**Kick-off: drone for contact work on glass facades**

Our group studies inspection of glass facades by touch. We need a multirotor drone with a contact arm that flies up to a pane, presses a measuring head on it and slides along it. We build it ourselves for our own experiments, ten a year.

**In contact**
- It pushes with 5 N, square on and up to 15° off square, and the whole push is measured and logged.
- The craft may lean up to 15° to push; the head must then still lie square on the glass.
- The head slides in any direction at 0.2 m/s without marking the glass.
- It carries a 50 g pen with its holder, which we make ourselves.
- The propellers stay at least 150 mm from the glass.
- A bump at 0.5 m/s must not harm the force measurement.

**In flight**
- Take-off mass with the pen: 2.7 kg at most.
- Width over the turning propellers: 900 mm at most, for our doors.
- Nine minutes in the air on four-cell 14.8 V lithium packs, which our chargers take.
- The pilot must tell front from rear at a glance, and be able to cut the motors by radio at any time.

**In our hall**
- Indoors, dry. Position comes from our optical tracking system, which follows 19 mm reflective balls with an M3 thread and must be able to tell which way the craft points.
- Our small instruments clamp on a 12 mm round bar. Provide at least 50 mm of free bar, pointing sideways near the front, for up to 50 g.
- Propellers and landing legs will break. Students must be able to change them with hand tools.

Processes and suppliers are open.

## Design

**Leaning on the glass**

A multirotor pushes sideways only by leaning. I expect about 2.3 kg, or 2.35 kg with the pen, which is 23 N. A 5 N push then needs atan(5/23) = 12° of lean, inside the 15° allowed. With a fixed arm the head would lean too: with balls 46 mm apart, one pair would stand 46 × sin 12° = 10 mm off the glass. So the arm gets one pitch joint. A second joint for yaw would put another 70 g servo out in front, and the craft can yaw by itself.

At the 2.7 kg limit, weight and push together ask for 27 N of thrust. I take 2212 outrunners with 9.4 × 4.3 propellers and estimate 7.5 N each at 8,300 rpm, still to be tested. Four give 30 N, too little in hand for control; six give 45 N. In contact each rotor gives 3.9 N, which takes about 0.12 × 3.9/7.5 = 0.06 N m, against 0.09 N m that the motor gives for good.

The stock arm of the 550 class puts the motors on a 275 mm radius. It is moulded in glass-filled nylon with brass inserts. Sixty a year don't justify a mould of our own, so I buy it: black for the front pair, white for the rest, which also tells the pilot the heading.

**Between the front propellers**

The contact arm points forward between two rotors. Their tips leave 2 × (137.5 − 119.7) = 36 mm. Level, the arm runs below the discs; raised, it passes through that gap. A 16 mm tube keeps 9.8 mm on each side, and the socket at its root about 8 mm. It is 6061-T6 with a 1 mm wall, which can be cross-drilled without splintering. Its section modulus is 166 mm³, so 2.1 N m at the root, the worst case worked out below, gives 13 MPa. Even four times that, at the edge of a cross hole, is below the alloy's fatigue strength of 97 MPa.

The pivot lies 144 mm ahead of the centre, and the balls touch 429 mm beyond it.

A standard servo turns the arm from −10° to +60°. I estimate 0.96 N m to hold it level with the pen. The push at 15° off square adds 5 N × (0.429 sin 15° − 0.023 cos 15°) = 0.44 N m. That makes 1.4 N m. Sliding upwards with a friction of 0.3 adds 1.5 N × 0.43 m = 0.65 N m, 2.1 N m in all. Geared 350:1, with 1.5 N m lasting, the servo would hold that for short strokes only. So I take one geared 600:1, with 2.5 N m lasting, a fifth above the need, and 7.5 N m at stall. It draws no more than 4.5 A, as its regulator and the battery's plug have little to spare, and its 175° a second is still far above the 30° or so that the arm needs.

Sliding sideways puts the same 0.65 N m across the joint. Carried by the servo's output alone, that would load its shaft in bending. A bent yoke, screwed to the horn on one side and running on a flanged 6 mm bearing on the other, turns it into about 13 N at each side. The bearing floats along a turned standoff, whose screw is tightened last, so the two sides don't fight.

There is no brake. Unpowered, the arm sinks onto a rubber rest at −10°, where the cage is still 11 mm off the floor.

The arm needs a counterweight, and the battery is the heaviest thing aboard. Under the centre instead of 247 mm behind it, it would let the centre of mass move 0.43 × 247/2.35 = 45 mm forward. Two 8 mm carbon tubes, 510 mm long, carry the battery tray behind and prop the joint's base plate in front.

**Reading five newtons**

Four ball casters roll in any direction. They sit on a plate that stands on a 100 N load cell and touches nothing else. A guide for the plate would steady it, but would carry part of the push past the cell.

The cell needs protection from a bump. It stands on a plunger with a spring of 0.45 N/mm, preloaded by 15 mm to 6.7 N, so that at 5 N it behaves as a rigid strut. Beyond that it gives. After 9.6 mm the surrounding cage meets the wall on four nylon screw heads, with 5.9 mm of plunger travel left for the cage to flex in. Only 4.6 mm behind the balls, the cage would touch first from about 8° off square on the diagonal, and take part of the push past the cell. Fully pressed in, the spring gives 13.7 N; on one ball, 32.5 mm off the axis, that is 0.45 N m before friction, against a safe 1.5 N m. The plunger runs on two lands over 63 mm in an acetal plug, so an off-centre touch doesn't jam it: with a friction of 0.3 at the ball, the lands carry 2 × (32.5 + 0.3 × 60)/63 + 0.3 = 1.9 times the push, and only a friction of 0.5 in the plug would lock it.

**Power and leads**

The lower centre plate is a circuit board that feeds six speed controllers, each behind a 15 A fuse. The whole pack would overload these motors, so full throttle is set to 10.4 V in the phases and each controller to 9.3 A. Six of those, the servo and the electronics come to about 59 A through a 60 A plug. The trunk has no fuse, since a blown one would drop the craft.

The servo has its own regulator, so a stall can't reset the flight controller. The cell's cable follows the tube to an amplifier at the arm's root. From there four thin leads cross the joint to a logger on the deck, in a loop tied at both ends and too short to reach a blade, 107 mm where 133 would be needed. The servo's supply leads are tied along their way too.

**Building ten**

Ten a year rules out tooling. Flat pieces are routed from FR4. Bracket and yoke are 2 mm 5052, laser-cut and bent; the yoke's seats for horn and bearing are reamed in line afterwards. Odd shapes, such as landing bows, tube sockets, head collar and saddle, are sintered PA12, with metal inserts, lock nuts or thread-forming screws. Small round pieces are turned.

The frame is bolted together first. On the bench, the head is built on the tube. Then the tube goes into its slit shoe, and the cross bolt is tightened while the jaws are free; only then do the yoke's screws lock them. To reset that clamp, the arm must come off the servo. Joint, rails, deck and battery follow, and propellers come last. Both power limits are set before that, and checked on the bench with the propellers on. The craft must be strapped down behind a screen for that: 45 N lifts it.

A saddle on the left front arm holds the instrument bar. Five tracking balls stand on posts of three heights, with one arm left empty, so the pattern shows the heading.

**Against the brief**

The model below still lacks two changes asked for here, canted motors and a lower bar. They hold up its release.

- Push of 5 N: met square on and at 15° off square in pitch, with 1.4 of 2.5 N m at the joint. Missed at 15° off in yaw: the push then passes 0.573 sin 15° − 0.023 cos 15° = 0.126 m beside the centre and turns the craft with 0.63 N m, more than the rotors' 0.36 N m worked out below. They hold it up to about 9°, and there only briefly. The motors must be canted sideways to yaw harder; the angle has to be worked out with the sliding drag added, and costs some lift.
- Whole push measured up to 15° off square: met at rest. The diagonal is the worst case: there a nylon head stands 9.6 mm behind the touching ball and 31.6 mm further out, and at 15° still clears the glass by 9.6 cos 15° − 31.6 sin 15° = 1.1 mm. The cell reads along its own axis, 5 cos 15° = 4.8 N at that tilt, so the logged reading is divided by the cosine of the tilt, known from the tracking and the servo's setting. With the arm 15° off level, the 0.1 kg or so ahead of the cell, pen included, adds or takes 0.1 × 9.8 × sin 15° = 0.25 N, 5% of the push, which must be corrected from the same tilt. In a slide at that tilt, the friction of 0.3 taken above would add or take 5 × 0.3 × sin 15° = 0.39 N, 8% of the push; the balls' real friction is to be tested, and then allowed for by the direction of the slide.
- Head square at 15° of lean: met, the arm reaches +60°.
- Sliding at 0.2 m/s without marks: missed sideways at the friction of 0.3 taken above; marks to be tested. Upward strokes take 2.1 of the servo's lasting 2.5 N m. Sideways, the drag pulls 573 mm ahead of the centre, and the rotors can yaw with at most 6 × 0.06 = 0.36 N m, so until the motors are canted the balls must roll with a friction well under 0.12; at 0.3 the drag takes 0.86 N m.
- 50 g pen: met for torque. The holder has four M3 holes of its own in the contact plate, 28 mm from the axis; on the casters' screws, each change of pen would loosen a caster. Balance is a weak spot: with the battery fully aft and the arm level, I estimate the centre of mass still 16 mm ahead of centre. Each of the four front and rear rotors then gives 0.39 N more or less. In front that makes 3.9 + 0.39 = 4.3 N, of 7.5 × 0.09/0.12 = 5.6 N for good; off-square pushes and upward strokes have still to be added, and the rails lengthened if the sum is too high.
- Propellers to glass: met, 573 − 358 = 215 mm level and square on, and still over 160 mm when leaning 15° and 15° off square with the cage touching, against 150 mm.
- Bump at 0.5 m/s: 0.3 J, most of it for the cage; to be tested.
- Mass: met on the estimate, 2.35 kg, or 2.4 kg with an instrument on the bar, against 2.7 kg.
- Width: met, 550 + 239 = 789 mm of 900 mm.
- Nine minutes: 14.8 V × 4 Ah × 0.8/300 W = 9.5 min on paper from one four-cell pack, with upright motors; to be tested. Canting them by 15° would take 1 − (cos 15°)^1.5 = 5% of that, the whole margin, so a larger angle needs a larger pack.
- Front and rear at a glance: met, black arms in front.
- Motor cut by radio: provided; to be tested. The servo holds the arm until the rotors stand, then lowers it.
- Tracking: met, five 19 mm balls in an uneven pattern.
- Instrument bar: missed. Its length is enough, 62 mm free, and 50 g at its end bends it with only 0.03 N m, under 1 MPa, but a propeller turns about 12 mm above it, so instruments must hang below, on flat clamps. A higher clamp would be hit, so the saddle must carry the bar below the frame arm, clear of the speed controller and of the blades, which dip there once the motors are canted; how low has to be worked out with their angle.
- Repairs: met. Propellers unscrew by hand; a pair of legs comes off with two screws once the rails are unclamped and drawn out.

design.py (build123d, millimetres) builds the pieces and their assembly, and ends with product, the parts list, where each made piece names the folder of its shop programs. Its other words: bodies: what moves as one, the first standing still; joins: how the copies of a body hold; joints: a tree, each at 0 in the pose drawn; stops: copies that meet at the end of a range; springs: their two ends; cables: drawn only; order: each copy with the way it comes from, and how far; show: about six seconds of the product at work; slack: loose by nature, but captive; yearly: how many are made in a year; spec: the ratings, loads, sizes and flows of such a product; drives: what moves each axis; tools: tool points with their payload; balances: it walks, flies, swims or balances. Part 1 of 3:

FILE: design.py
"""Hexacopter with a one-joint contact arm. The contact arm points to -x; the battery behind balances it."""

import math

from build123d import *


UP = (Align.CENTER, Align.CENTER, Align.MIN)
DOWN = (Align.CENTER, Align.CENTER, Align.MAX)
OVER = Rot(180, 0, 0)
SIDES = (-1, 1)
CORNERS = ((1, 1), (-1, 1), (-1, -1), (1, -1))

# Stock and fasteners
BOARD_T, LAMINATE_T, SHEET_T, BEND_R = 1.6, 2, 2, 2
M25_CLEAR, M3_CLEAR, M4_CLEAR = 2.7, 3.2, 4.3
INSERT_M25_D, INSERT_M3_D, INSERT_L, INSERT_DEPTH = 3.5, 4, 4, 5.5
PILOT_22, PILOT_29 = 1.7, 2.3  # for thread-forming screws of 2.2 and 2.9
TIE_W, TIE_T, TIE_SLOT = 2.5, 1, (7, 3)
LEAD_IN = 0.5

# Airframe. Rotors in the flight controller's order: heading, sense (1 is anticlockwise), blade angle as parked
MOTOR_R, DECK_Z, PLATE_GAP = 275, 145, 37
ROTORS = ((90, -1, 176), (270, 1, 9), (210, -1, 74), (30, 1, 114), (150, 1, 60), (330, -1, 70))
FRONT_HEADINGS = (210, 150)
DECK_TOP = DECK_Z + BOARD_T
LOWER_TOP = DECK_Z - PLATE_GAP
LOWER_Z = LOWER_TOP - BOARD_T

# Frame arm, the stock part of the 550 class: x is the radius from the craft's axis, z = 0 the seat of the upper plate
ROOT_R, SHOULDER_R, PLATE_R, BEAM_R, WAIST_R = 80, 99, 111, 126, 185
TONGUE_W, ROOT_W, WAIST_W, RAIL_W, SPINE_W, RIB_W = 26, 32, 25, 2.4, 3, 2
BEAM_H, KEEL_H, KEEL_W, KEEL_T = 7, 11.5, 8, 4
POST_R, POST_T, ARCH_W = 104, 8, 12
PAD_D, PAD_DROP, PAD_SPOT = 40, 1, 2
TOP_SCREWS = ((86, -8), (86, 8), (105.5, -11), (105.5, 11))
LOW_SCREWS = ((POST_R, -11), (POST_R, 11))
ROOT_WINDOW = (96, 16, 11)  # middle, length, width
BAY_R, BAY_PITCH, BAYS, BAY_SPREAD, LATTICE_ENDS = 133, 28.5, 4, 10, (117, 253)
FOOT_R, FOOT_H, FOOT_SOLE, FOOT_TOP, FOOT_BAR, FOOT_W = 256, 54, 17, 34, 5.5, (9, 6)
FOOT_WINDOWS = (((0, 0), (0, -28), (17, -23), (25, 0)), ((0, -33.5), (0, -49), (8, -49), (14.5, -29.5)))  # from the foot's upright bar
PAD_BORE, PAD_VENTS = 8, ((13.5, 90, 3.8, 6), (12.5, 0, 2.8, 5))  # pairs of vents: radius, angle, half axes
MOTOR_HOLES = ((8, 45), (9.5, 135), (8, 225), (9.5, 315))  # radius, angle: M3 in pairs 16 and 19 apart

# Centre plates
UPPER_WAIST_R, LOWER_WAIST_R, LOWER_LOBE_W = 92, 86, 36
SLOT_R, SLOT_W, SLOT_ARC = 34, 4, 28  # strap slots of the lower plate
LOOM_SLOT = (49, 0, 8, 30)  # x, y, length, width
DECK_WINDOW = ((3, -59), (3, -82), (21, -59))
ESC_PAD_R, PAD_PITCH, ESC_PAD_HOLE, MAIN_PAD_HOLE, AUX_PAD_HOLE = 70, 12, 2.5, 3.6, 1.6
MAIN_PADS, AUX_PADS = ((11, -45), (-5, -48)), ((-43, -45), (-36, -43))  # plus, minus

# Supply, in volts and amperes. The motors can't take the whole pack, so the flight controller and the speed controllers are set to these limits
PACK_VOLTS, PLUG_AMPS = 14.8, 60
PHASE_VOLTS_LIMIT, BRANCH_AMPS_LIMIT, REGULATOR_AMPS = 10.4, 9.3, 2.6
BRANCH_FUSE, REGULATOR_FUSE = 15, 4

# Rotor drive: 2212 outrunner with M6 stub
MOTOR_D, MOTOR_H, MOTOR_BASE_H, STUB_D, STUB_L = 28, 25.5, 4.5, 6, 9
STATOR_D, STATOR_H, STATOR_Z, STATOR_BORE, TEETH, TOOTH_W, POLES = 22, 12, 7, 10, 12, 1.6, 14
SHAFT_D, RACE_D, RACE_W, RACE_SPLIT, RACE_Z = 3.17, 7.94, 3.57, 5, 2  # bearing R2-5
MOTOR_TUBE_H, BELL_BORE, CLIP_T = 19.5, 26, 0.6
HUB_D, HUB_H, CAP_H = 13, 11, 5.5
# Blade: radius, leading edge, trailing edge, pitch angle, thickness, height of the chord
BLADE = ((4, 4.5, -4.5, 24, 6, 6), (12, 6, -6, 26, 3.6, 6.3), (22, 10, -13, 25, 2.6, 6.6), (33, 12, -18, 22, 2.3, 7), (50, 11, -16.5, 18, 2, 7.3),
         (75, 9, -13, 14, 1.6, 7.8), (100, 7, -9.5, 11, 1.3, 8.2), (115, 5.5, -7.5, 10, 1.1, 8.4), (119.5, 0, -7, 10, 0.8, 8.5))
ESC_R, ESC_SIZE, ESC_EDGE, BULLET_PITCH, BULLET_L = 176, (70, 25, 9), 3, 6, 6
ESC_TIE_R = (BAY_R + BAY_PITCH / 2, BAY_R + 2.5 * BAY_PITCH)

# Landing bows, rails and battery
RAIL_D, RAIL_BORE, RAIL_L, RAIL_Y, RAIL_Z, RAIL_X = 8, 6, 510, 30, 85, -180
RAIL_CAP_D, RAIL_CAP_L, RAIL_CAP_END = 11, 8, 1.5  # the tray's end stops
EYE_R, EYE_PLAY, PINCH_Y, SLIT_W = 7.5, 0.2, 21.5, 1.6
BOW_W, BOW_T, BOW_SHOULDER, BOW_KNEE, BOW_FOOT = 12, 10, 47, (92, 61), 108
BOW_X = POST_R * math.cos(math.radians(30)) + LOW_SCREWS[1][1] / 2
BOW_SCREW_Y = POST_R / 2 - LOW_SCREWS[1][1] * math.cos(math.radians(30))
BOW_BOSS_D, BOW_SLEEVE_D, BOW_SLEEVE_L, BOW_WASHER_D = 16, 5, 8, 8  # each screw clamps a metal sleeve, not the nylon
HANGER_X, HANGER_T, HANGER_H, HANGER_SCREW_Y = -175, 10, 7, 27
TRAY_X, TRAY_L, TRAY_W = 248, 144, 68
TRAY_Z = RAIL_Z - RAIL_D / 2 - LAMINATE_T
CLAMP_X, CLAMP_W, CLAMP_H, CLAMP_SCREW_Y, CLAMP_PLAY = 188, 18, 15, 20, 0.4
GRIP_D, GRIP_T, GRIP_SQUEEZE = (10, 8.4), 3, 0.6  # rubber pads in the clamp
GRIP_Z = RAIL_D / 2 - GRIP_SQUEEZE + GRIP_T
RAIL_TIE_X, STRAP_X, STRAP_W, STRAP_T = (244, 292), (217, 308), 20, 1.5
BATTERY_X, BATTERY_SIZE, BATTERY_EDGE, BATTERY_PAD = 247, (150, 46, 30), 4, (130, 30, 5)
BATTERY_Z = TRAY_Z - BATTERY_PAD[2] - BATTERY_SIZE[2]

# Arm joint: standard servo, lugs on 48 x 10, horn with four M3 on a 14 circle
PIVOT_X, PIVOT_Z, ELEVATION, ELEVATION_RANGE = -144, 132, 57, (-10, 60)
BASE_X, BASE_W, BASE_NECK_X, BASE_NECK_W = (-188, -52), 98, -122, 48
BASE_VENT_Y, BASE_VENT_D = 9, 5
BASE_TIE_X, BASE_TIE_WEB, SERVO_LEAD_D = -162, 8, 1.4  # the servo's long lead is tied to the plate's near edge
BASE_TOP = LOWER_TOP + LAMINATE_T
REST_SIZE, REST_ROOM = (8, 32, 3), 1  # rubber rest in a notch of the base plate; the shoe meets it at -10 degrees
REST_X = BASE_X[0] + REST_SIZE[0] / 2
BASE_BOLTS = [(x, s * 16) for x in (-78, -60) for s in SIDES]
SERVO_SIZE, SERVO_OFFSET, SERVO_Y, LUG_Y, LUG_T, LUG_L = (40, 37, 20), 10, -17.5, 9.5, 2.5, 54
LUG_HOLES = [(SERVO_OFFSET + a * 24, b * 5) for a, b in CORNERS]
HORN_D, HORN_T, HORN_PCD, SPLINE_D, HORN_BOSS_D, HORN_BOSS_H = 20, 3, 14, 6, 7, 1.2
BRACKET_L, BRACKET_NEAR_Y, BRACKET_RISE, CLINCH_HOLE = 58, -23, 10, 4.2
BRACKET_BOLTS = [(SERVO_OFFSET + a * 18, -7 + b * 5.5) for a, b in CORNERS]
BRACKET_HOLES = ((20, 0), (29, 0))
YOKE_SPAN, YOKE_W, YOKE_L = 51, 26, 44
IDLER_BORE, IDLER_D, IDLER_W, IDLER_FLANGE_D, IDLER_FLANGE_T = 6, 10, 3, 11.2, 0.6  # flanged bearing MF106
IDLER_SEAT, IDLER_LEAD_IN = IDLER_D - 0.01, 0.2  # reamed N7; the flange and the standoff's head keep the ring in
STANDOFF_D, STANDOFF_L, STANDOFF_BORE, STANDOFF_HEAD_D, STANDOFF_HEAD_T = IDLER_BORE - 0.03, 6, 3.6, 7.5, 1.5
YOKE_HOLES = ((0, 20, 5), (-7, 31, M3_CLEAR), (7, 31, M3_CLEAR))  # across, along, diameter
ROOT_BOLTS = [(a * 8, b * 10.5) for a, b in CORNERS]

# Contact arm: z runs along the tube from the pivot, x points to its upper side
TUBE_D, TUBE_WALL, TUBE_START, TUBE_END, TUBE_PLAY = 16, 1, 46, 368, 0.2
TUBE_HOLE_D, TUBE_HOLE_START, TUBE_HOLE_PITCH, TUBE_HOLES, TUBE_HOLE_TURN = 5, 126, 24, 9, -35
TUBE_HOLE_BREAK = 0.5  # countersink at the mouths of the open holes
SHOE_SIZE, SHOE_BOLT_Z, WASHER_T = (26, 32, 17), 52, 0.8
SHOE_HOLE_D, JAW_SLOT_L = 3.4, 4.4  # the root screws pass the shoe's jaws in slots
SOCKET_Z = YOKE_L + SHOE_SIZE[2]
SOCKET_D, SOCKET_H, SOCKET_FLANGE_D, SOCKET_FLANGE_T = 23, 26, 35, 7
AMP_SIZE, AMP_X, AMP_Z, AMP_HOLES = (36, 22), 18.5, 63, ((-11, -7.5), (-11, 7.5))
AMP_HOLE_D, AMP_BED_T = 2.4, 5
AMP_TAIL, AMP_TAIL_NOTCH, AMP_TIE_Z = (14, 8), (3, 1.5), 35  # the bed's tail, on which the amplifier's leads are tied
RIBBON_LEAD_D, RIBBON_LEADS = 0.9, (-1.5, -0.5, 0.5, 1.5)  # the amplifier's four leads, side by side
CELL_CABLE_D, TUBE_TIE_Z, SOCKET_TIE_Z = 3, (185, 310), 71
CELL_TIE_Z = 104  # a black tie grips the load cell's cable just before its plug
COLLAR_D, COLLAR_H, COLLAR_FLANGE_D, COLLAR_FLANGE_T, COLLAR_BOLT_Z, COLLAR_PCD = 22, 16, 37, 3, 336, 29.5
COLLAR_PILOT_D, COLLAR_SEAT_D, COLLAR_SEAT_H = 19, 7, 1.5  # the pilot centres the rear plate; flat seats for the bolt's head and nut
CAGE_W, CAGE_BAR, CAGE_POST_AT, CAGE_POST_D, CAGE_POST_L, CAGE_TAP, REAR_Z = 98, 5, 44.5, 6, 67, 8, 346
FRONT_Z = REAR_Z + LAMINATE_T + CAGE_POST_L
PLUG_L, PLUG_FIT, PLUG_LIP, PLUG_BORE, PLUG_DEPTH, PLUG_VENT_D = 83, 0.1, 1, 11, 80, 3
PLUG_BOLT_Z, PLUG_BOLT_D, PLUG_BOLT_THREAD = 360, 4, 5
CELL_Z, CELL_D, CELL_H, CELL_STUD_D, CELL_STUD_L, CELL_SEAM = 385, 23, 13, 4, 6, 2.5
NECK_D, CELL_BOSS_H, SHIM_BORE, SHIM_T = 8, 1, 4.1, 0.3  # the cell's bosses and their shim rings, DIN 988
# The load cell stands on a plunger with a soft spring and a guide of 63 mm: rigid up to 6.7 N. After 9.6 mm, at 11 N, the cage meets the wall, and has 5.9 mm more to give in,
PLUNGER_TRAVEL, PLUNGER_PLAY, PLUNGER_TAPER, PLUNGER_TAP, POCKET_D = 15.5, 0.08, 12, 8.5, 8.8
PLUNGER_LAND, PLUNGER_RAMP, PLUNGER_WAIST_D, PASSING_SLOT_W, CENTRE_D = 15, 2.5, 9.5, 4.6, 4.6
SPRING_WIRE, SPRING_D, SPRING_COILS, SPRING_FREE, SPRING_L = 0.7, 8.4, 12, 45, 30
SPRING_Z = TUBE_END + PLUG_LIP - PLUG_DEPTH
PLUNGER_Z = SPRING_Z + PLUNGER_TRAVEL + 1
ADAPTER_Z, CONTACT_Z = CELL_Z + CELL_H + CELL_BOSS_H + SHIM_T, 416
ADAPTER_D, ADAPTER_NECK, ADAPTER_TAPER, ADAPTER_TAP = 11, 2, 3, 8.5
ADAPTER_FLATS, ADAPTER_FLATS_L, SQUARE_W, SQUARE_R, SQUARE_H, SQUARE_PLAY = 9, 9, 6, 1.2, 1.8, 0.2  # spanner flats, and the square that keys the contact plate
CONTACT_W, CONTACT_EDGE, CASTER_AT, PEN_HOLE_R = 76, 13, 23, 28
CUP_D, CUP_DEPTH, CASTER_FLANGE_T, CASTER_EARS, BALL_D, BALL_RISE = 19, 13, 1.5, 28, 15, 3.5

# Cross tube on the near front arm
CROSS_X, CROSS_Z, CROSS_D, CROSS_WALL, CROSS_Y, CROSS_L = -163.5, 156, 12, 1, -99, 94
SADDLE_W, SADDLE_L, SADDLE_H, SADDLE_TOE, SADDLE_SCREW_Y = 18, 32, 21.5, 12, (-114, -124)
SADDLE_FOOT_T, SADDLE_CHEEK_H, SADDLE_STEP, SADDLE_PEG_D, SADDLE_PEG_Y = 3.5, 7, 4, 4.5, 4.5
SADDLE_PEG_R, SADDLE_PEG_L, SADDLE_PEG_TAPER, SADDLE_CHANNEL_W = BAY_R + 2 * BAY_PITCH, 8.4, 3, WAIST_W + 1.6
KEEPER_R, KEEPER_W, KEEPER_T, KEEPER_GAP, KEEPER_HEEL, KEEPER_PLAY, KEEPER_PILOT = 193, 14, 5, 0.4, 2.4, 0.2, 8.6  # two toe clamps under the frame arm's rails
KEEPER_TOE_Y, KEEPER_SCREW_Y, KEEPER_HEEL_Y = WAIST_W / 2 - 1.5, 17.5, 24.5
NOSE_L, NOSE_D, NOSE_SPIGOT = 50, 14, 10

# Deck. Modules: x, y, heading, size, places of the ties along it
PILOT_SIZE, DAMPER_SIZE, TAPE_SIZE = (82, 50, 15.5), (14, 14, 3), (18, 10, 1)
PILOT_SOCKETS = ((6, -13), (-28, 12), (-12, 14), (6, 13), (-28, -12), (21, -12), (21, 12))
SPARE_SOCKETS, DAMPER_AT = ((-12, -14), (-20, 0), (14, 0)), (30, 14)
PLUG_SIZE, PLUG_GRIP, SOCKET_DEPTH, HEADER_PITCH = (4, 9, 5.5), 0.02, 3, 2.54
RADIO = (-22, 60, 0, (48, 18, 9), (-19,))
RECEIVER = (-11, -61, 90, (36, 17, 13), (9,))
ENCODER = (-42, -59, 90, (22, 20, 8), (-6, 6))
LINK = (76, -13, 0, (32, 20, 9), (0,))
LINK_AERIAL = (8, 16, 1)  # the end of its board, with the printed aerial
LOGGER = (73, 20, 0, (30, 18, 14), (-10,))
SWITCH = (42, 70, 0, (20, 11, 13), ())
TIED_MODULES = (RADIO, RECEIVER, ENCODER, LINK, LOGGER)
DECK_TIE_WEB = 8
RIBBON_ANCHORS = [(x, y, 0, (0, DECK_TIE_WEB, 0), (0,)) for x, y in ((-84, 12), (35, 33))]  # the amplifier's leads are tied at the deck's edge and before the logger
MODULE_EDGE = 2
MODULE_Z = DECK_TOP + TAPE_SIZE[2]
AERIAL_X, AERIAL_D, AERIAL_TOP, SLEEVE_Z, SLEEVE_L, SLEEVE_T = 10.5, 7.4, 233, 191, 31, 0.3
MAST_W, MAST_T, MAST_H, MAST_FOOT, MAST_TIE_Z = 8, 3, 105, 10, 185
POWER_MODULE, POWER_PAD = (40, -54, 0, (32, 20, 13), (0,)), (26, 14, 10)  # on the lower plate, so that the deck lifts off without it
REGULATOR = (-21, -78, -52, (33, 14, 7))
SERVO_PLUG, SERVO_PLUG_EDGE = (-61, -62, -8, (20, 8, 7), (-8,)), 1
XT60_SIZE, XT60_R, XT60_Z = (16, 8, 16), 141, -8
XT60_POLE_Z = 3.6  # the contacts run straight through, 7.2 apart: plus above, on the flat side, minus below, on the bevelled side
XT60_GROOVE, XT60_GROOVE_PITCH, XT60_GROOVES = (8, 0.4, 1), 2.4, 4
LOOM_TIE_R, LOOM_TIE_HALF = 130, 14.4  # place on the frame arm, and the arm's half width there
ALARM_X, ALARM_TIE_X, ALARM_SIZE = 151, 160, (30, 9, 14)
MARKER_D, MARKER_SEAT, MARKER_R = 19, 9, 92  # the posts are screwed on from below, in the windows of the arms' roots
MARKER_POST_FLATS, MARKER_POST_L, MARKER_STUD_L, MARKER_TAP = 5.5, (10, 25, 40), 6, 7.5  # M3 hexagon standoffs
MARKER_HEADINGS = ((210, 150), (270, 330), (30,))  # of the short, middle and tall posts


def polar(radius, angle):
    return radius * math.cos(math.radians(angle)), radius * math.sin(math.radians(angle))


def wrap(pegs, grow=0):
    """The outline drawn taut round pegs (x, y, radius), listed anticlockwise."""
    spans = []
    for (x0, y0, r0), (x1, y1, r1) in zip(pegs, pegs[1:] + pegs[:1]):
        normal = Vector(polar(1, math.degrees(math.atan2(y1 - y0, x1 - x0) - math.acos((r0 - r1) / math.hypot(x1 - x0, y1 - y0)))))
        spans.append((Vector(x0, y0) + normal * (r0 + grow), Vector(x1, y1) + normal * (r1 + grow)))
    with BuildSketch() as outline:
        with BuildLine():
            for (start, end), (following, _) in zip(spans, spans[1:] + spans[:1]):
                Line(start, end)
                if (following - end).length > 1e-6:
                    TangentArc(end, following, tangent=end - start)
        make_face()
    return outline.sketch


def rounded_polygon(points, radius):
    with BuildSketch() as outline:
        with BuildLine():
            Polyline(*points, close=True)
        make_face()
        fillet(outline.vertices(), radius)
    return outline.sketch


def turned(profile):
    """A solid of revolution about z from (radius, z) corners."""
    with BuildPart() as piece:
        with BuildSketch(Plane.XZ):
            with BuildLine():
                Polyline(*profile, close=True)
            make_face()
        revolve(axis=Axis.Z)
    return piece.part


def insert_hole(d, depth=INSERT_DEPTH):
    """The room for a heat-set insert, down from z = 0, with a lead-in."""
    return turned([(0, 0), (d / 2 + 0.3, 0), (d / 2, -0.3), (d / 2, -depth), (0, -depth)])


# Frame arm

def beam_outline(inset=0):
    """Plan of the waisted beam between the upper plate and the motor pad."""
    root, waist, pad = ROOT_W / 2 - inset, WAIST_W / 2 - inset, PAD_D / 2 - 0.6 - inset
    with BuildSketch() as outline:
        with BuildLine():
            for s in SIDES:
                ThreePointArc((PLATE_R, s * root), (WAIST_R, s * waist), (MOTOR_R - 4, s * pad))
            Line((PLATE_R, -root), (PLATE_R, root))
            Line((MOTOR_R - 4, -pad), (MOTOR_R - 4, pad))
        make_face()
    return outline.sketch


def lattice_windows():
    """The beam's inside, less its spine and the ribs that zigzag from spine to rails."""
    inside, (first, last) = beam_outline(RAIL_W), LATTICE_ENDS
    ribs = [(BAY_R + k * BAY_PITCH + way * BAY_SPREAD, -way * BAY_SPREAD) for k in range(BAYS) for way in SIDES] + [(last - 14, BAY_SPREAD)]
    with BuildSketch() as windows:
        add(inside)
        with Locations(((first + last) / 2, 0)):
            Rectangle(last - first, PAD_D, mode=Mode.INTERSECT)
            Rectangle(last - first, SPINE_W, mode=Mode.SUBTRACT)
        for foot, lean in ribs:
            reach = WAIST_W / 2 + (3 if foot > last - 15 else 0)
            for s in SIDES:
                with Locations((foot + lean / 2, s * reach / 2)):
                    Rectangle(math.hypot(lean, reach) + RIB_W, RIB_W, rotation=math.degrees(math.atan2(s * reach, lean)), mode=Mode.SUBTRACT)
        fillet(windows.vertices(), 0.6)
    return windows.sketch


def make_frame_arm():
    """The lattice arm of the 550 frame kit, sold as a spare: moulded in glass-filled nylon round six brass inserts. Full thrust lifts its motor 1 mm."""
    beam, windows, tip, post = beam_outline(), lattice_windows(), MOTOR_R + PAD_D / 2, (POST_R - POST_T / 2, POST_R + POST_T / 2)
    foot = [(FOOT_R, -BEAM_H + 1), (FOOT_R, -FOOT_H), (FOOT_R + FOOT_SOLE, -FOOT_H), (FOOT_R + FOOT_TOP, -BEAM_H + 1)]
    foot_windows = [rounded_polygon([(FOOT_R + FOOT_BAR + x, z) for x, z in corners], 2) for corners in FOOT_WINDOWS]
    seat_hole = insert_hole(INSERT_M25_D)
    with BuildPart() as leg:
        with BuildSketch(Plane.XZ) as side:
            Polygon(*foot, align=None)
            fillet(side.vertices().group_by(Axis.Y)[0], 4)
            add(foot_windows, mode=Mode.SUBTRACT)
        extrude(amount=FOOT_W[0], both=True)
        with BuildSketch(Plane.YZ):
            Polygon((-FOOT_W[0] / 2, 0), (-FOOT_W[1] / 2, -FOOT_H), (FOOT_W[1] / 2, -FOOT_H), (FOOT_W[0] / 2, 0), align=None)
        extrude(amount=tip, mode=Mode.INTERSECT)
    with BuildPart() as arm:
        with BuildSketch():
            add(beam)
            with Locations(((SHOULDER_R + PLATE_R) / 2, 0)):
                Rectangle(PLATE_R - SHOULDER_R, ROOT_W)
            with Locations(((ROOT_R + PLATE_R) / 2, 0)):
                RectangleRounded(PLATE_R - ROOT_R, TONGUE_W, 5)
            with Locations((MOTOR_R, 0)):
                Circle(PAD_D / 2)
        extrude(amount=-PLATE_GAP)
        with BuildSketch(Plane.XZ):
            with BuildLine():
                Polyline((BEAM_R, -KEEL_H), (FOOT_R + 3, -KEEL_H), (FOOT_R + 8, -BEAM_H), (tip + 1, -BEAM_H), (tip + 1, -PAD_DROP), (FOOT_R - 2, -PAD_DROP),
                         (FOOT_R - 8, 0), (ROOT_R - 1, 0), (ROOT_R - 1, -BEAM_H))
                TangentArc((ROOT_R - 1, -BEAM_H), (post[0], -28), tangent=(1, 0))
                Polyline((post[0], -28), (post[0], -PLATE_GAP), (post[1], -PLATE_GAP), (post[1], -29.5))
                TangentArc((post[1], -29.5), (BEAM_R, -KEEL_H), tangent=(0, 1))
            make_face()
        extrude(amount=PAD_D, both=True, mode=Mode.INTERSECT)
        # Keel: the underside rises from the spine to the rails
        with BuildSketch(Plane.YZ.offset(BEAM_R + 1)):
            for s in SIDES:
                Polygon(*[(s * y, z) for y, z in ((KEEL_W / 2, -KEEL_H), (KEEL_W / 2, -KEEL_H - 1), (PAD_D, -KEEL_H - 1), (PAD_D, -BEAM_H), (WAIST_W / 2 - 1.5, -BEAM_H))[::s]], align=None)
        extrude(amount=MOTOR_R - BEAM_R, mode=Mode.SUBTRACT)
        # Arch between the posts, for the speed controller's leads
        with BuildSketch(Plane.YZ.offset(ROOT_R)):
            with Locations((0, -PLATE_GAP)):
                RectangleRounded(ARCH_W, 2 * (PLATE_GAP - KEEL_H - 0.5), 5)
        extrude(amount=BEAM_R - ROOT_R, mode=Mode.SUBTRACT)
        with BuildSketch():
            add(windows)
            with Locations((ROOT_WINDOW[0], 0)):
                RectangleRounded(*ROOT_WINDOW[1:], 2)
            with Locations((MOTOR_R, 0)):
                Circle(PAD_BORE / 2)
                for radius, angle, *half_axes in PAD_VENTS:
                    with PolarLocations(radius, 2, start_angle=angle):
                        Ellipse(*half_axes)
        extrude(amount=-PLATE_GAP, mode=Mode.SUBTRACT)
        with Locations((sum(LATTICE_ENDS) / 2, 0, -KEEL_H)):  # the keel's flange, which gives the beam its stiffness
            Box(LATTICE_ENDS[1] - LATTICE_ENDS[0] + 2, KEEL_W, KEEL_T, align=UP)
        add(leg.part)
        with Locations(*[(MOTOR_R + x, y, -BEAM_H + PAD_SPOT) for x, y in (polar(*hole) for hole in MOTOR_HOLES)]):
            Cylinder(M3_CLEAR / 2, BEAM_H, align=UP, mode=Mode.SUBTRACT)
            Cylinder(2.9, FOOT_H, align=DOWN, mode=Mode.SUBTRACT)  # the screw and its driver pass the foot
        with Locations(*TOP_SCREWS, *[Pos(x, y, -PLATE_GAP) * OVER for x, y in LOW_SCREWS]):
            add(seat_hole, mode=Mode.SUBTRACT)
    return arm.part


# Centre plates

def on_arms(points):
    """Places given on one frame arm, on all six."""
    return [tuple(Vector(point).rotate(Axis.Z, heading))[:2] for heading, _, _ in ROTORS for point in points]


def six_lobes(lobe_w, waist_r):
    with BuildSketch() as outline:
        with BuildLine():
            for heading, _, _ in ROTORS:
                right, left = (Vector(PLATE_R, s * lobe_w / 2).rotate(Axis.Z, heading) for s in SIDES)
                Line(right, left)
                ThreePointArc(left, polar(waist_r, heading + 30), right.rotate(Axis.Z, 60))
        make_face()
        fillet(outline.vertices(), 3)
    return outline.sketch


def esc_pads():
    """Plus and minus pad for each speed controller."""
    return on_arms([(ESC_PAD_R, s * PAD_PITCH / 2) for s in SIDES])


def lower_plate_outline():
    lobes = six_lobes(LOWER_LOBE_W, LOWER_WAIST_R)
    with BuildSketch() as outline:
        add(lobes)
        for heading, _, _ in ROTORS:
            SlotArc(Edge.make_circle(SLOT_R, start_angle=heading - SLOT_ARC / 2, end_angle=heading + SLOT_ARC / 2), SLOT_W, mode=Mode.SUBTRACT)
        with Locations(*tie_slots([POWER_MODULE])):
            SlotOverall(*TIE_SLOT, mode=Mode.SUBTRACT)
    return outline.sketch


def make_lower_plate():
    """The power board: plus is poured on top, minus underneath."""
    outline = lower_plate_outline()
    with BuildPart() as plate:
        extrude(outline, BOARD_T, dir=(0, 0, 1))
        for places, d in ((on_arms(LOW_SCREWS), M25_CLEAR), (BASE_BOLTS, M3_CLEAR), (esc_pads(), ESC_PAD_HOLE), (MAIN_PADS, MAIN_PAD_HOLE), (AUX_PADS, AUX_PAD_HOLE)):
            with Locations(*places):
                Hole(d / 2)
    return plate.part


def tie_slots(modules):
    return [Pos(x, y) * Rot(0, 0, heading) * Pos(along, s * (size[1] + TIE_SLOT[1]) / 2) for x, y, heading, size, ties in modules for along in ties for s in SIDES]


MAST_X = AERIAL_X + AERIAL_D / 2 + MAST_W / 2
MAST_BOLT = (MAST_X, RADIO[1] - MAST_FOOT + 3)


def upper_plate_outline():
    lobes, window = six_lobes(ROOT_W + 1, UPPER_WAIST_R), rounded_polygon(DECK_WINDOW, 2)
    with BuildSketch() as outline:
        add(lobes)
        add(window, mode=Mode.SUBTRACT)
        with Locations(LOOM_SLOT[:2], (-LOOM_SLOT[0] - 6, 0)):
            RectangleRounded(*LOOM_SLOT[2:], 3, mode=Mode.SUBTRACT)
        with Locations(*tie_slots([*TIED_MODULES, *RIBBON_ANCHORS])):
            SlotOverall(*TIE_SLOT, mode=Mode.SUBTRACT)
    return outline.sketch


def upper_plate_holes():
    return [(place, M25_CLEAR) for place in on_arms(TOP_SCREWS)] + [(place, M3_CLEAR) for place in (*on_arms([(MARKER_R, 0)]), MAST_BOLT)]


def make_upper_plate():
    outline = upper_plate_outline()
    with BuildPart() as plate:
        extrude(outline, BOARD_T, dir=(0, 0, 1))
        for place, d in upper_plate_holes():
            with Locations(place):
                Hole(d / 2)
    return plate.part


# Rotor drive, bought as a unit; z = 0 is the motor pad

RACE_PLACES = (RACE_Z, MOTOR_TUBE_H - RACE_W)


def make_motor_base():
    with BuildPart() as base:
        Cylinder(MOTOR_D / 2 - 0.2, MOTOR_BASE_H, align=UP)
        chamfer(base.edges().sort_by(Axis.Z)[0], 1)
        Cylinder(STATOR_BORE / 2, MOTOR_TUBE_H, align=UP)
        with Locations((-MOTOR_D / 2, 0, MOTOR_BASE_H / 2 + 0.25)):
            Box(5, 7.5, 3)  # sleeve of the three leads
        Hole(RACE_D / 2 - 0.8)
        Cylinder(RACE_D / 2, RACE_Z + RACE_W, align=UP, mode=Mode.SUBTRACT)
        with Locations((0, 0, RACE_PLACES[1])):
            Cylinder(RACE_D / 2, RACE_W, align=UP, mode=Mode.SUBTRACT)
        with Locations(*[polar(*hole) for hole in MOTOR_HOLES]):
            Hole(1.5)
        with BuildSketch():
            with PolarLocations(9.3, 4):
                SlotOverall(7, 3.4, rotation=90)
        extrude(amount=MOTOR_BASE_H, mode=Mode.SUBTRACT)
    return base.part


def make_motor_stator():
    with BuildPart() as stator:
        with BuildSketch(Plane.XY.offset(STATOR_Z)):
            Circle(STATOR_D / 2)
            Circle(STATOR_D / 2 - 1, mode=Mode.SUBTRACT)
            with PolarLocations(STATOR_D / 2, TEETH, start_angle=180 / TEETH):
                Rectangle(4, 1.2, mode=Mode.SUBTRACT)
            with PolarLocations(STATOR_D / 2 - 3, TEETH):
                Rectangle(5, TOOTH_W)
            Circle(STATOR_BORE / 2 + 1.4)
            Circle(STATOR_BORE / 2, mode=Mode.SUBTRACT)
        extrude(amount=STATOR_H)
    return stator.part


def make_motor_winding():
    inner, outer, build = STATOR_BORE / 2 + 1.6, STATOR_D / 2 - 1.3, 0.85
    with BuildPart() as coil:
        with BuildSketch(Plane.YZ.offset(inner)):
            with Locations((0, STATOR_Z + STATOR_H / 2)):
                RectangleRounded(TOOTH_W + 2 * build, STATOR_H + 3, 1.5)
                Rectangle(TOOTH_W, STATOR_H, mode=Mode.SUBTRACT)
        extrude(amount=outer - inner)
    with BuildPart() as winding:
        with Locations((0, 0, STATOR_Z - 1.9)):  # the ring of links between the coils
            Cylinder(inner + 2, 0.8, align=UP)
            Cylinder(inner + 1, 0.8, align=UP, mode=Mode.SUBTRACT)
        with PolarLocations(0, TEETH):
            add(coil.part)
    return winding.part


def make_motor_bell():
    r, rim, roof = MOTOR_D / 2, MOTOR_BASE_H + 0.7, MOTOR_TUBE_H + 2
    shell = turned([(BELL_BORE / 2, rim), (r, rim), (r, roof - 0.5), (r - 0.5, roof), (r - 0.5, MOTOR_H - 1.7), (r - 2, MOTOR_H - 0.5), (HUB_D / 2, MOTOR_H - 0.5), (HUB_D / 2, MOTOR_H),
                    (STUB_D / 2, MOTOR_H), (STUB_D / 2, MOTOR_H + STUB_L - LEAD_IN), (STUB_D / 2 - LEAD_IN, MOTOR_H + STUB_L), (0, MOTOR_H + STUB_L), (0, MOTOR_H), (SHAFT_D / 2, MOTOR_H),
                    (SHAFT_D / 2, MOTOR_TUBE_H), (RACE_SPLIT / 2 - 0.2, MOTOR_TUBE_H), (STATOR_BORE / 2, roof + 1), (r - 2, roof + 1), (BELL_BORE / 2, roof - 1)])
    with BuildPart() as bell:
        add(shell)
        with BuildSketch(Plane.XY.offset(roof)):
            with PolarLocations(9.2, 6):
                SlotOverall(6, 3.4, rotation=90)
        extrude(amount=MOTOR_H - roof, mode=Mode.SUBTRACT)
    return bell.part


def make_motor_magnets():
    with BuildPart() as magnets:
        with Locations((0, 0, STATOR_Z)):
            Cylinder(BELL_BORE / 2, STATOR_H + 0.6, align=UP)
            Hole(STATOR_D / 2 + 0.3)
            with PolarLocations(BELL_BORE / 2 - 1, POLES):
                Box(4, 1.2, STATOR_H, align=UP, mode=Mode.SUBTRACT)
    return magnets.part


def make_motor_shaft():
    r, groove = SHAFT_D / 2, RACE_Z - CLIP_T
    return turned([(0, 0.4), (r, 0.4), (r, groove), (1.15, groove), (1.15, RACE_Z), (r, RACE_Z), (r, MOTOR_H), (0, MOTOR_H)])


def ring(bore, outside, width):
    with BuildPart() as piece:
        Cylinder(outside / 2, width, align=UP)
        Hole(bore / 2)
    return piece.part


def make_motor_bearing_outer_ring():
    return ring(RACE_SPLIT + 0.1, RACE_D, RACE_W)


def make_motor_bearing_inner_ring():
    return ring(SHAFT_D, RACE_SPLIT, RACE_W)


def make_motor_circlip():
    with BuildPart() as clip:
        Cylinder(RACE_SPLIT / 2, CLIP_T, align=UP)
        Hole(1.15)
        with Locations((2, 0)):
            Box(4, 1.9, CLIP_T, align=UP, mode=Mode.SUBTRACT)
    return clip.part


def propeller(sense):
    """9.4 x 4.3 inch, with a self-tightening M6 hub."""
    with BuildPart() as blade:
        for radius, lead, trail, pitch, thick, height in BLADE:
            ahead, above = Vector(0, sense, 0).rotate(Axis.X, sense * pitch), Vector(0, 0, 1).rotate(Axis.X, sense * pitch)
            foil = [(1, 0), (0.93, 0.42), (0.7, 0.75), (0.35, 0.58), (0, 0.06), (0, -0.1), (0.35, -0.18), (0.7, -0.25), (0.93, -0.22)]
            points = [Vector(radius, 0, height) + ahead * (trail + (lead - trail) * along) + above * (thick * rise) for along, rise in foil]
            with BuildLine(mode=Mode.PRIVATE) as section:
                Spline(*points[5:], *points[:5])
                Line(points[4], points[5])
            add(Face(Wire(section.edges())))
        loft()
    with BuildPart() as screw:
        Cylinder(HUB_D / 2, HUB_H, align=UP)
        with PolarLocations(0, 2):
            add(blade.part)
        Hole(STUB_D / 2)
    return screw.part


def make_ccw_propeller():
    return propeller(1)


def make_cw_propeller():
    return propeller(-1)


def make_propeller_cap():
    with BuildPart() as cap:
        Cylinder(HUB_D / 2 - 0.3, CAP_H, align=UP)
        fillet(cap.edges().sort_by(Axis.Z)[-1], CAP_H - 1)
    return cap.part


def sleeved(size, edge=MODULE_EDGE):
    """A board in its shrink sleeve, standing on z = 0."""
    with BuildPart() as module:
        Box(*size, align=UP)
        fillet(module.edges().filter_by(Axis.X), edge)
        chamfer(module.faces().filter_by(Axis.X).edges(), 0.6)
    return module.part


def make_speed_controller():
    body = sleeved(ESC_SIZE, ESC_EDGE)
    with BuildPart() as esc:
        add(body)
        with BuildSketch(Plane.YZ.offset(ESC_SIZE[0] / 2)):  # 3.5 mm bullet plugs of the three phases
            with Locations(*[(k * BULLET_PITCH, ESC_SIZE[2] / 2) for k in (-1, 0, 1)]):
                Circle(2.3)
        extrude(amount=BULLET_L)
    return esc.part


# Landing gear, rails and battery

def rail_eyes(top, width):
    """Two slit eyes that hang from z = top and pinch the rails"""
    floor, inner = RAIL_Z - EYE_R, PINCH_Y - 4.5
    with BuildPart() as eyes:
        with BuildSketch(Plane.YZ) as lug:
            with Locations((inner, floor)):
                Rectangle(RAIL_Y + EYE_R - inner, top - floor, align=(Align.MIN, Align.MIN))
            fillet(lug.vertices().group_by(Axis.Y)[0].sort_by(Axis.X)[-1], EYE_R)
            with Locations((RAIL_Y, RAIL_Z)):
                Circle((RAIL_D + EYE_PLAY) / 2, mode=Mode.SUBTRACT)
                Rectangle(RAIL_Y, SLIT_W, align=(Align.MAX, Align.CENTER), mode=Mode.SUBTRACT)
        extrude(amount=width / 2, both=True)
        with Locations((0, PINCH_Y, RAIL_Z)):
            Cylinder(M3_CLEAR / 2, EYE_R, align=DOWN, mode=Mode.SUBTRACT)
            Cylinder(PILOT_29 / 2, 10.5, align=UP, mode=Mode.SUBTRACT)
        for s in SIDES:
            with Locations(Pos(s * width / 2, RAIL_Y, RAIL_Z) * Rot(0, -90 * s, 0)):
                Cone((RAIL_D + EYE_PLAY) / 2 + LEAD_IN, (RAIL_D + EYE_PLAY) / 2 - LEAD_IN, 2 * LEAD_IN, align=UP, mode=Mode.SUBTRACT)
        mirror(about=Plane.XZ)
    return eyes.part


def make_landing_bow():
    """A pair of legs in one piece."""
    eyes, under = rail_eyes(LOWER_Z - 1, BOW_W), LOWER_Z - BOW_T
    with BuildPart() as bow:
        with BuildSketch(Plane.YZ) as outline:
            with BuildLine():
                for s in SIDES:
                    ThreePointArc((s * BOW_SHOULDER, LOWER_Z), (s * BOW_KNEE[0], BOW_KNEE[1]), (s * BOW_FOOT, 0))
                    Line((s * BOW_FOOT, 0), (s * (BOW_FOOT - 7), 0))
                    ThreePointArc((s * (BOW_FOOT - 7), 0), (s * (BOW_KNEE[0] - 7), BOW_KNEE[1] - 4.5), (s * BOW_SHOULDER, under))
                Line((-BOW_SHOULDER, LOWER_Z), (BOW_SHOULDER, LOWER_Z))
                Line((-BOW_SHOULDER, under), (BOW_SHOULDER, under))
            make_face()
            fillet(outline.vertices().group_by(Axis.Y)[0], 2)
        extrude(amount=BOW_W / 2, both=True)
        add(eyes)
        with Locations(*[(0, s * BOW_SCREW_Y, LOWER_Z) for s in SIDES]):
            Cylinder(BOW_BOSS_D / 2, BOW_T, align=DOWN)
        with Locations(*[(0, s * BOW_SCREW_Y, LOWER_Z - BOW_SLEEVE_L) for s in SIDES]):
            Cylinder(BOW_SLEEVE_D / 2 + 0.15, BOW_SLEEVE_L, align=UP, mode=Mode.SUBTRACT)
            Cylinder(BOW_WASHER_D / 2 + 0.3, BOW_T, align=DOWN, mode=Mode.SUBTRACT)
    return bow.part


def make_rail_hanger():
    """Props the joint's base plate on the rails; its ledge carries the arm's rest"""
    eyes, seat_hole = rail_eyes(LOWER_TOP - 1, HANGER_T), insert_hole(INSERT_M3_D)
    with BuildPart() as hanger:
        with Locations((0, 0, LOWER_TOP)):
            Box(HANGER_T, 2 * (RAIL_Y + EYE_R), HANGER_H, align=DOWN)
            Box(HANGER_X - BASE_X[0], REST_SIZE[1] + 4 * REST_ROOM, HANGER_H, align=(Align.MAX, Align.CENTER, Align.MAX))
        add(eyes)
        with Locations(*[(0, s * HANGER_SCREW_Y, LOWER_TOP) for s in SIDES]):
            add(seat_hole, mode=Mode.SUBTRACT)
    return hanger.part


def make_rail():
    return ring(RAIL_BORE, RAIL_D, RAIL_L)


def make_rail_cap():
    """z = 0 is the floor that meets the rail's end."""
    with BuildPart() as cap:
        with Locations((0, 0, RAIL_CAP_END)):
            Cylinder(RAIL_CAP_D / 2, RAIL_CAP_L, align=DOWN)
        fillet(cap.edges().sort_by(Axis.Z)[-1], 2)
        Cylinder(RAIL_D / 2, RAIL_CAP_L, align=DOWN, mode=Mode.SUBTRACT)
    return cap.part


def laminate(outline, holes):
    """A routed plate with drilled holes ((x, y), diameter)."""
    with BuildPart() as plate:
        extrude(outline, LAMINATE_T, dir=(0, 0, 1))
        for place, d in holes:
            with Locations(place):
                Hole(d / 2)
    return plate.part


TRAY_HOLES = [((CLAMP_X - TRAY_X, s * CLAMP_SCREW_Y), M3_CLEAR) for s in SIDES]
TRAY_SLOT_Y = RAIL_Y - (RAIL_D + TIE_SLOT[1]) / 2


def make_battery_tray():
    with BuildSketch() as outline:
        RectangleRounded(TRAY_L, TRAY_W, 4)
        with Locations(*[(x - TRAY_X, s * TRAY_SLOT_Y) for x in RAIL_TIE_X for s in SIDES]):
            SlotOverall(*TIE_SLOT, mode=Mode.SUBTRACT)
    return laminate(outline.sketch, TRAY_HOLES)


def make_tray_clamp():
    """Screwed tight on the tray; its two rubber pads squeeze the rails and so keep the trim. z = 0 is the rails' axis."""
    seat_hole = insert_hole(INSERT_M3_D, INSERT_DEPTH + 1.5)
    with BuildPart() as clamp:
        with Locations((0, 0, -RAIL_D / 2)):
            Box(CLAMP_W, 2 * (RAIL_Y + EYE_R), CLAMP_H, align=UP)
        fillet(clamp.edges().filter_by(Axis.X).group_by(Axis.Z)[-1], 6)
        with BuildSketch(Plane.YZ):
            with Locations(*[(s * RAIL_Y, -RAIL_D / 2) for s in SIDES]):
                SlotCenterToCenter(RAIL_D, RAIL_D + CLAMP_PLAY, rotation=90)
            with Locations((0, -RAIL_D / 2)):
                RectangleRounded(2 * CLAMP_SCREW_Y - 12, 16, 3)
        extrude(amount=CLAMP_W, both=True, mode=Mode.SUBTRACT)
        with Locations(*[(0, s * RAIL_Y, GRIP_Z) for s in SIDES]):
            Cylinder((GRIP_D[0] + CLAMP_PLAY) / 2, CLAMP_H, align=DOWN, mode=Mode.SUBTRACT)
        with Locations(*[Pos(0, s * CLAMP_SCREW_Y, -RAIL_D / 2) * OVER for s in SIDES]):
            add(seat_hole, mode=Mode.SUBTRACT)
    return clamp.part


def make_rail_grip():
    with BuildPart() as grip:
        Cone(GRIP_D[1] / 2, GRIP_D[0] / 2, GRIP_T, align=DOWN)
    return grip.part


def make_battery():
    return sleeved(BATTERY_SIZE, BATTERY_EDGE)


def soft_pad(length, width, thick):
    with BuildPart() as pad:
        with BuildSketch():
            RectangleRounded(length, width, 2)
        extrude(amount=thick)
    return pad.part


def make_battery_pad():
    return soft_pad(*BATTERY_PAD)


def make_damping_pad():
    return soft_pad(*DAMPER_SIZE)


def make_tape_pad():
    return soft_pad(*TAPE_SIZE)


def make_power_module_pad():
    return soft_pad(*POWER_PAD)


def make_arm_rest():
    return soft_pad(*REST_SIZE)


def band(pegs, width, thick, lock, facing, lock_size):
    """A tie or strap drawn taut round pegs, with its lock at a point of its inner face."""
    inside, outside = wrap(pegs), wrap(pegs, thick)
    with BuildPart() as tie:
        extrude(outside, width / 2, both=True)
        with Locations(Pos(lock) * Rot(0, 0, facing)):
            Box(*lock_size, align=(Align.MIN, Align.CENTER, Align.CENTER))
        extrude(inside, width, both=True, mode=Mode.SUBTRACT)
    return tie.part


def cable_tie(pegs, lock, facing):
    return band(pegs, TIE_W, TIE_T, lock, facing, (4, 4, TIE_W + 1.5))


def make_battery_strap():
    y, z = BATTERY_SIZE[1] / 2 - BATTERY_EDGE, BATTERY_Z + BATTERY_EDGE
    pegs = [(-y, z, BATTERY_EDGE), (y, z, BATTERY_EDGE), (TRAY_W / 2, TRAY_Z, 0), (RAIL_Y, RAIL_Z, RAIL_D / 2), (-RAIL_Y, RAIL_Z, RAIL_D / 2), (-TRAY_W / 2, TRAY_Z, 0)]
    return band(pegs, STRAP_W, STRAP_T, (0, RAIL_Z + RAIL_D / 2), 90, (2.5 * STRAP_T, 2 * RAIL_Y, STRAP_W))


def make_rail_tie():
    r, drop = RAIL_D / 2, TRAY_Z - RAIL_Z
    return cable_tie([(-r, drop, 0), (r, drop, 0), (0, 0, r)], (0, r), 90)


def make_controller_tie():
    y, top, bottom = ESC_SIZE[1] / 2 - ESC_EDGE, -KEEL_H - ESC_EDGE, -KEEL_H - ESC_SIZE[2] + ESC_EDGE
    pegs = [(SPINE_W / 2, 0, 0), (-SPINE_W / 2, 0, 0), (-y, top, ESC_EDGE), (-y, bottom, ESC_EDGE), (y, bottom, ESC_EDGE), (y, top, ESC_EDGE)]
    return cable_tie(pegs, (0, 0), 90)


ESC_LEAD_Y, ESC_LEAD_Z = 4, -KEEL_H - ESC_SIZE[2] / 2
LOOM_PEGS = [(s * ESC_LEAD_Y, ESC_LEAD_Z, 1.6) for s in SIDES]
SERVO_LOOM_Y = [ESC_LEAD_Y + LOOM_PEGS[1][2] + (k + 0.5) * SERVO_LEAD_D for k in range(2)]  # the servo's black and red lead, beside the speed controller's
XT60_Y = -LOOM_TIE_HALF - 0.3 - XT60_SIZE[1] / 2


def make_plug_tie():
    outer, top, bottom = XT60_Y - XT60_SIZE[1] / 2, XT60_Z + XT60_SIZE[2] / 2, XT60_Z - XT60_SIZE[2] / 2
    pegs = [(LOOM_TIE_HALF, 0, 0), (outer, top, 0), (outer, bottom, 0), *LOOM_PEGS, (LOOM_TIE_HALF, -BEAM_H, 0)]
    return cable_tie(pegs, (outer, XT60_Z), 180)


def make_loom_tie():
    pegs = [(LOOM_TIE_HALF, 0, 0), (-LOOM_TIE_HALF, 0, 0), (-LOOM_TIE_HALF, -BEAM_H, 0), *LOOM_PEGS, (SERVO_LOOM_Y[1], ESC_LEAD_Z, SERVO_LEAD_D / 2), (LOOM_TIE_HALF, -BEAM_H, 0)]
    return cable_tie(pegs, (LOOM_TIE_HALF, -BEAM_H / 2), 0)


def make_base_tie():
    """Round the web between the base plate's slot and its edge; the origin is on the plate's top, under the lead."""
    half, r = BASE_TIE_WEB / 2, SERVO_LEAD_D / 2
    return cable_tie([(-half, -LAMINATE_T, 0), (half, -LAMINATE_T, 0), (half, 0, 0), (0, r, r), (-half, 0, 0)], (0, -LAMINATE_T), -90)


BRACKET_LEAD_Y, BRACKET_LEAD_Z = BRACKET_NEAR_Y - SERVO_LEAD_D / 2, (5, 5 + SERVO_LEAD_D)  # the servo's black and red lead, on the near cheek


def make_bracket_tie():
    """Through the rear hole of the bracket's near cheek and over its top edge."""
    inner, low, r = BRACKET_NEAR_Y + SHEET_T, 1.5, SERVO_LEAD_D / 2
    pegs = [(inner, low, 0), (inner, BRACKET_RISE, 0), (BRACKET_NEAR_Y, BRACKET_RISE, 0), *[(BRACKET_LEAD_Y, z, r) for z in BRACKET_LEAD_Z[::-1]], (BRACKET_NEAR_Y, low, 0)]
    return cable_tie(pegs, (inner - SHEET_T / 2, BRACKET_RISE), 90)


def ribbon_tie(half, under):
    """Holds the amplifier's four leads on a web; y = 0 is the face that they lie on."""
    r = RIBBON_LEAD_D / 2
    return cable_tie([(-half, -under, 0), (half, -under, 0), (half, 0, 0), (RIBBON_LEADS[-1], r, r), (RIBBON_LEADS[0], r, r), (-half, 0, 0)], (0, RIBBON_LEAD_D), 90)


def make_amplifier_tie():
    return ribbon_tie(AMP_TAIL[1] / 2 - AMP_TAIL_NOTCH[1], AMP_BED_T)


def make_deck_tie():
    return ribbon_tie(DECK_TIE_WEB / 2, BOARD_T)


def cable_on(diameter):
    return [(0, 0, diameter / 2), ((diameter + CELL_CABLE_D) / 2, 0, CELL_CABLE_D / 2 + 0.1)]


def make_upper_tube_tie():
    return cable_tie(cable_on(TUBE_D), polar(TUBE_D / 2, 200), 200)


def make_lower_tube_tie():
    return cable_tie(cable_on(TUBE_D), (TUBE_D / 2 + CELL_CABLE_D, 0), 0)

def make_cell_cable_tie():
    """It passes between the front rotors where they are closest, so its lock lies under the tube, with the tail cut flush"""
    return cable_tie(cable_on(TUBE_D), (-TUBE_D / 2, 0), 180)


def make_socket_tie():
    """Holds the free end of the amplifier board down on its bed."""
    half, top = AMP_SIZE[1] / 2, AMP_X + BOARD_T
    return cable_tie([(0, 0, SOCKET_D / 2), (top, -half, 0), (top, half, 0)], (top, 2 - half), 0)


def module_tie(module, pad=TAPE_SIZE):
    """Over a module and through its plate; y = 0 is the module's underside."""
    half, top, under = module[3][1] / 2, module[3][2] - MODULE_EDGE, -pad[2] - BOARD_T
    pegs = [(-half, under, 0), (half, under, 0), (half - MODULE_EDGE, top, MODULE_EDGE), (MODULE_EDGE - half, top, MODULE_EDGE)]
    return cable_tie(pegs, (half - 4, module[3][2]), 90)


def make_radio_tie():
    return module_tie(RADIO)


def make_receiver_tie():
    return module_tie(RECEIVER)


def make_encoder_tie():
    return module_tie(ENCODER)


def make_link_tie():
    return module_tie(LINK)


def make_logger_tie():
    return module_tie(LOGGER)


def make_power_module_tie():
    return module_tie(POWER_MODULE, POWER_PAD)


def make_servo_plug_tie():
    (_, width, height), r = SERVO_PLUG[3], SERVO_PLUG_EDGE
    return cable_tie([(a * (width / 2 - r), height / 2 + b * (height / 2 - r), r) for a, b in CORNERS], (0, height), 90)


def make_aerial_tie():
    far = AERIAL_D / 2 + MAST_W
    return cable_tie([(0, 0, AERIAL_D / 2), (far, -MAST_T / 2, 0), (far, MAST_T / 2, 0)], (0, AERIAL_D / 2), 90)


def make_alarm_tie():
    r, near, half = RAIL_D / 2, -RAIL_D / 2 - ALARM_SIZE[1], ALARM_SIZE[2] / 2 - MODULE_EDGE
    pegs = [(0, 0, r), (-r - MODULE_EDGE, half, MODULE_EDGE), (near + MODULE_EDGE, half, MODULE_EDGE), (near + MODULE_EDGE, -half, MODULE_EDGE), (-r - MODULE_EDGE, -half, MODULE_EDGE)]
    return cable_tie(pegs, (r, 0), 0)


# Arm joint; servo and bracket have the pivot as their origin

BASE_HOLES = ([(place, M3_CLEAR) for place in (*BASE_BOLTS, *[(PIVOT_X + x, y) for x, y in BRACKET_BOLTS], *[(HANGER_X, s * HANGER_SCREW_Y) for s in SIDES])]
              + [((HANGER_X, s * BASE_VENT_Y), BASE_VENT_D) for s in SIDES])


def make_joint_base_plate():
    half = [(BASE_X[0], BASE_W / 2), (BASE_NECK_X - 10, BASE_W / 2), (BASE_NECK_X + 10, BASE_NECK_W / 2), (BASE_X[1], BASE_NECK_W / 2)]
    blank = rounded_polygon([(x, -y) for x, y in half] + half[::-1], 10)
    with BuildSketch() as outline:
        add(blank)
        with Locations((BASE_X[0], 0)):
            RectangleRounded(2 * (REST_SIZE[0] + REST_ROOM), REST_SIZE[1] + 2 * REST_ROOM, 2, mode=Mode.SUBTRACT)
        with Locations((BASE_TIE_X, BASE_TIE_WEB + (TIE_SLOT[1] - BASE_W) / 2)):
            SlotOverall(*TIE_SLOT, mode=Mode.SUBTRACT)
    return laminate(outline.sketch, BASE_HOLES)


SERVO_TOP = SERVO_Y + SERVO_SIZE[1]


def make_servo_case():
    length, depth, width = SERVO_SIZE
    with BuildPart() as case:
        with Locations((SERVO_OFFSET, SERVO_Y + depth / 2, 0)):
            Box(*SERVO_SIZE)
        fillet(case.edges().filter_by(Axis.Y), 1.5)
        for seam in (SERVO_Y + 6, LUG_Y - 5):  # bottom cover, middle case and gear cover
            with BuildSketch(Plane.XZ.offset(-seam)):
                with Locations((SERVO_OFFSET, 0)):
                    Rectangle(length + 1, width + 1)
                    RectangleRounded(length - 0.6, width - 0.6, 1.2, mode=Mode.SUBTRACT)
            extrude(amount=0.4, mode=Mode.SUBTRACT)
        with BuildSketch(Plane.XZ.offset(-LUG_Y)):
            with Locations((SERVO_OFFSET, 0)):
                RectangleRounded(LUG_L + 1, width - 1.5, 1.5)
            with Locations(*LUG_HOLES):
                Circle(M3_CLEAR / 2 + 0.3, mode=Mode.SUBTRACT)
        extrude(amount=-LUG_T)
        with BuildSketch(Plane.XZ.offset(-SERVO_TOP)):
            Circle(6.5)
            with Locations((11, 0)):
                Circle(5)
        extrude(amount=-1)
        with BuildSketch(Plane.XZ.offset(-SERVO_TOP - 1)):
            Circle(SPLINE_D / 2 + 0.03)
        extrude(amount=10, mode=Mode.SUBTRACT)
        with Locations((SERVO_OFFSET + length / 2, SERVO_Y + 3, 0)):
            Box(5, 3.5, 6.5)  # grommet
    return case.part


HORN_HOLES = [polar(HORN_PCD / 2, 45 + 90 * k) for k in range(4)]


def make_servo_output():
    """Splined shaft with its disc horn, whose boss centres the yoke; z = 0 is the horn's face."""
    neck = YOKE_SPAN / 2 - SERVO_TOP - 1.1
    with BuildPart() as output:
        Cylinder(HORN_D / 2, HORN_T, align=DOWN)
        Cylinder(4.5, neck, align=DOWN)
        Cylinder(SPLINE_D / 2, neck + 10, align=DOWN)
        Cylinder(HORN_BOSS_D / 2 - 0.03, HORN_BOSS_H, align=UP)
        chamfer(output.edges().sort_by(Axis.Z)[-1], 0.3)
        Cylinder(2.75, 2 * HORN_BOSS_H, mode=Mode.SUBTRACT)
        with Locations(*HORN_HOLES):
            Cylinder(1.5, HORN_T, align=DOWN, mode=Mode.SUBTRACT)
    return output.part


def channel(low, high, height, length):
    """Bent sheet, still closed at the top for the caller to cut open, from y = low to high outside; its back lies on z = 0."""
    with BuildPart() as bent:
        with BuildSketch(Plane.YZ):
            with Locations(((low + high) / 2, height)):
                RectangleRounded(high - low, 2 * height, BEND_R + SHEET_T)
                RectangleRounded(high - low - 2 * SHEET_T, 2 * (height - SHEET_T), BEND_R, mode=Mode.SUBTRACT)
        extrude(amount=length / 2, both=True)
    return bent.part


BRACKET_H = PIVOT_Z - BASE_TOP
NOTCH = (SERVO_SIZE[0] + 0.4, SERVO_SIZE[2] + 0.4)


def make_servo_bracket():
    bent = channel(BRACKET_NEAR_Y, LUG_Y, 2 * BRACKET_H, BRACKET_L)
    with BuildPart() as bracket:
        with Locations((SERVO_OFFSET, 0, -BRACKET_H)):
            add(bent)
        with BuildSketch(Plane.XZ) as side:
            with Locations((SERVO_OFFSET, BRACKET_RISE)):
                Rectangle(BRACKET_L, 2 * BRACKET_H, align=(Align.CENTER, Align.MAX))
            fillet(side.vertices().group_by(Axis.Y)[-1], 3)
        extrude(amount=BRACKET_L, both=True, mode=Mode.INTERSECT)
        with BuildSketch(Plane.XZ):  # far cheek: two ears, tapped M3 for the servo's lugs
            with Locations((SERVO_OFFSET, NOTCH[1] / 2)):
                RectangleRounded(NOTCH[0], 2 * NOTCH[1], 1)
            with Locations(*LUG_HOLES):
                Circle(1.5)
        extrude(amount=-LUG_Y, mode=Mode.SUBTRACT)
        with BuildSketch(Plane.XZ):  # near cheek: the clinch nut of the idler's screw
            Circle(CLINCH_HOLE / 2)
            with Locations(*BRACKET_HOLES):
                Circle(2)
        extrude(amount=-BRACKET_NEAR_Y, mode=Mode.SUBTRACT)
        with Locations(*[(x, y, -BRACKET_H) for x, y in BRACKET_BOLTS]):
            Cylinder(M3_CLEAR / 2, SHEET_T, align=UP, mode=Mode.SUBTRACT)
    return bracket.part


def make_yoke():
    outside = YOKE_SPAN / 2 + SHEET_T
    bent = channel(-outside, outside, 2 * YOKE_L, YOKE_W)
    with BuildPart() as yoke:
        with Locations(Pos(0, 0, YOKE_L) * Rot(180, 0, 0)):
            add(bent)
        with BuildSketch(Plane.XZ):
            with Locations((0, YOKE_L)):
                SlotCenterToCenter(2 * YOKE_L, YOKE_W, rotation=90)
            for across, along, d in YOKE_HOLES:
                with Locations((across, along)):
                    Circle(d / 2, mode=Mode.SUBTRACT)
        extrude(amount=outside, both=True, mode=Mode.INTERSECT)
        with BuildSketch(Plane.XZ):
            Circle(IDLER_SEAT / 2)
        extrude(amount=outside, mode=Mode.SUBTRACT)
        with Locations(Pos(0, -outside) * Rot(-90, 0, 0)):
            Cone(IDLER_SEAT / 2 + IDLER_LEAD_IN, IDLER_SEAT / 2 - IDLER_LEAD_IN, 2 * IDLER_LEAD_IN, align=UP, mode=Mode.SUBTRACT)
        with BuildSketch(Plane.XZ):
            Circle(HORN_BOSS_D / 2)
            with Locations(*HORN_HOLES):
                Circle(M3_CLEAR / 2)
        extrude(amount=-outside, mode=Mode.SUBTRACT)
        with Locations(*[(x, y, YOKE_L) for x, y in ROOT_BOLTS]):
            Cylinder(M3_CLEAR / 2, SHEET_T, align=DOWN, mode=Mode.SUBTRACT)
    return yoke.part
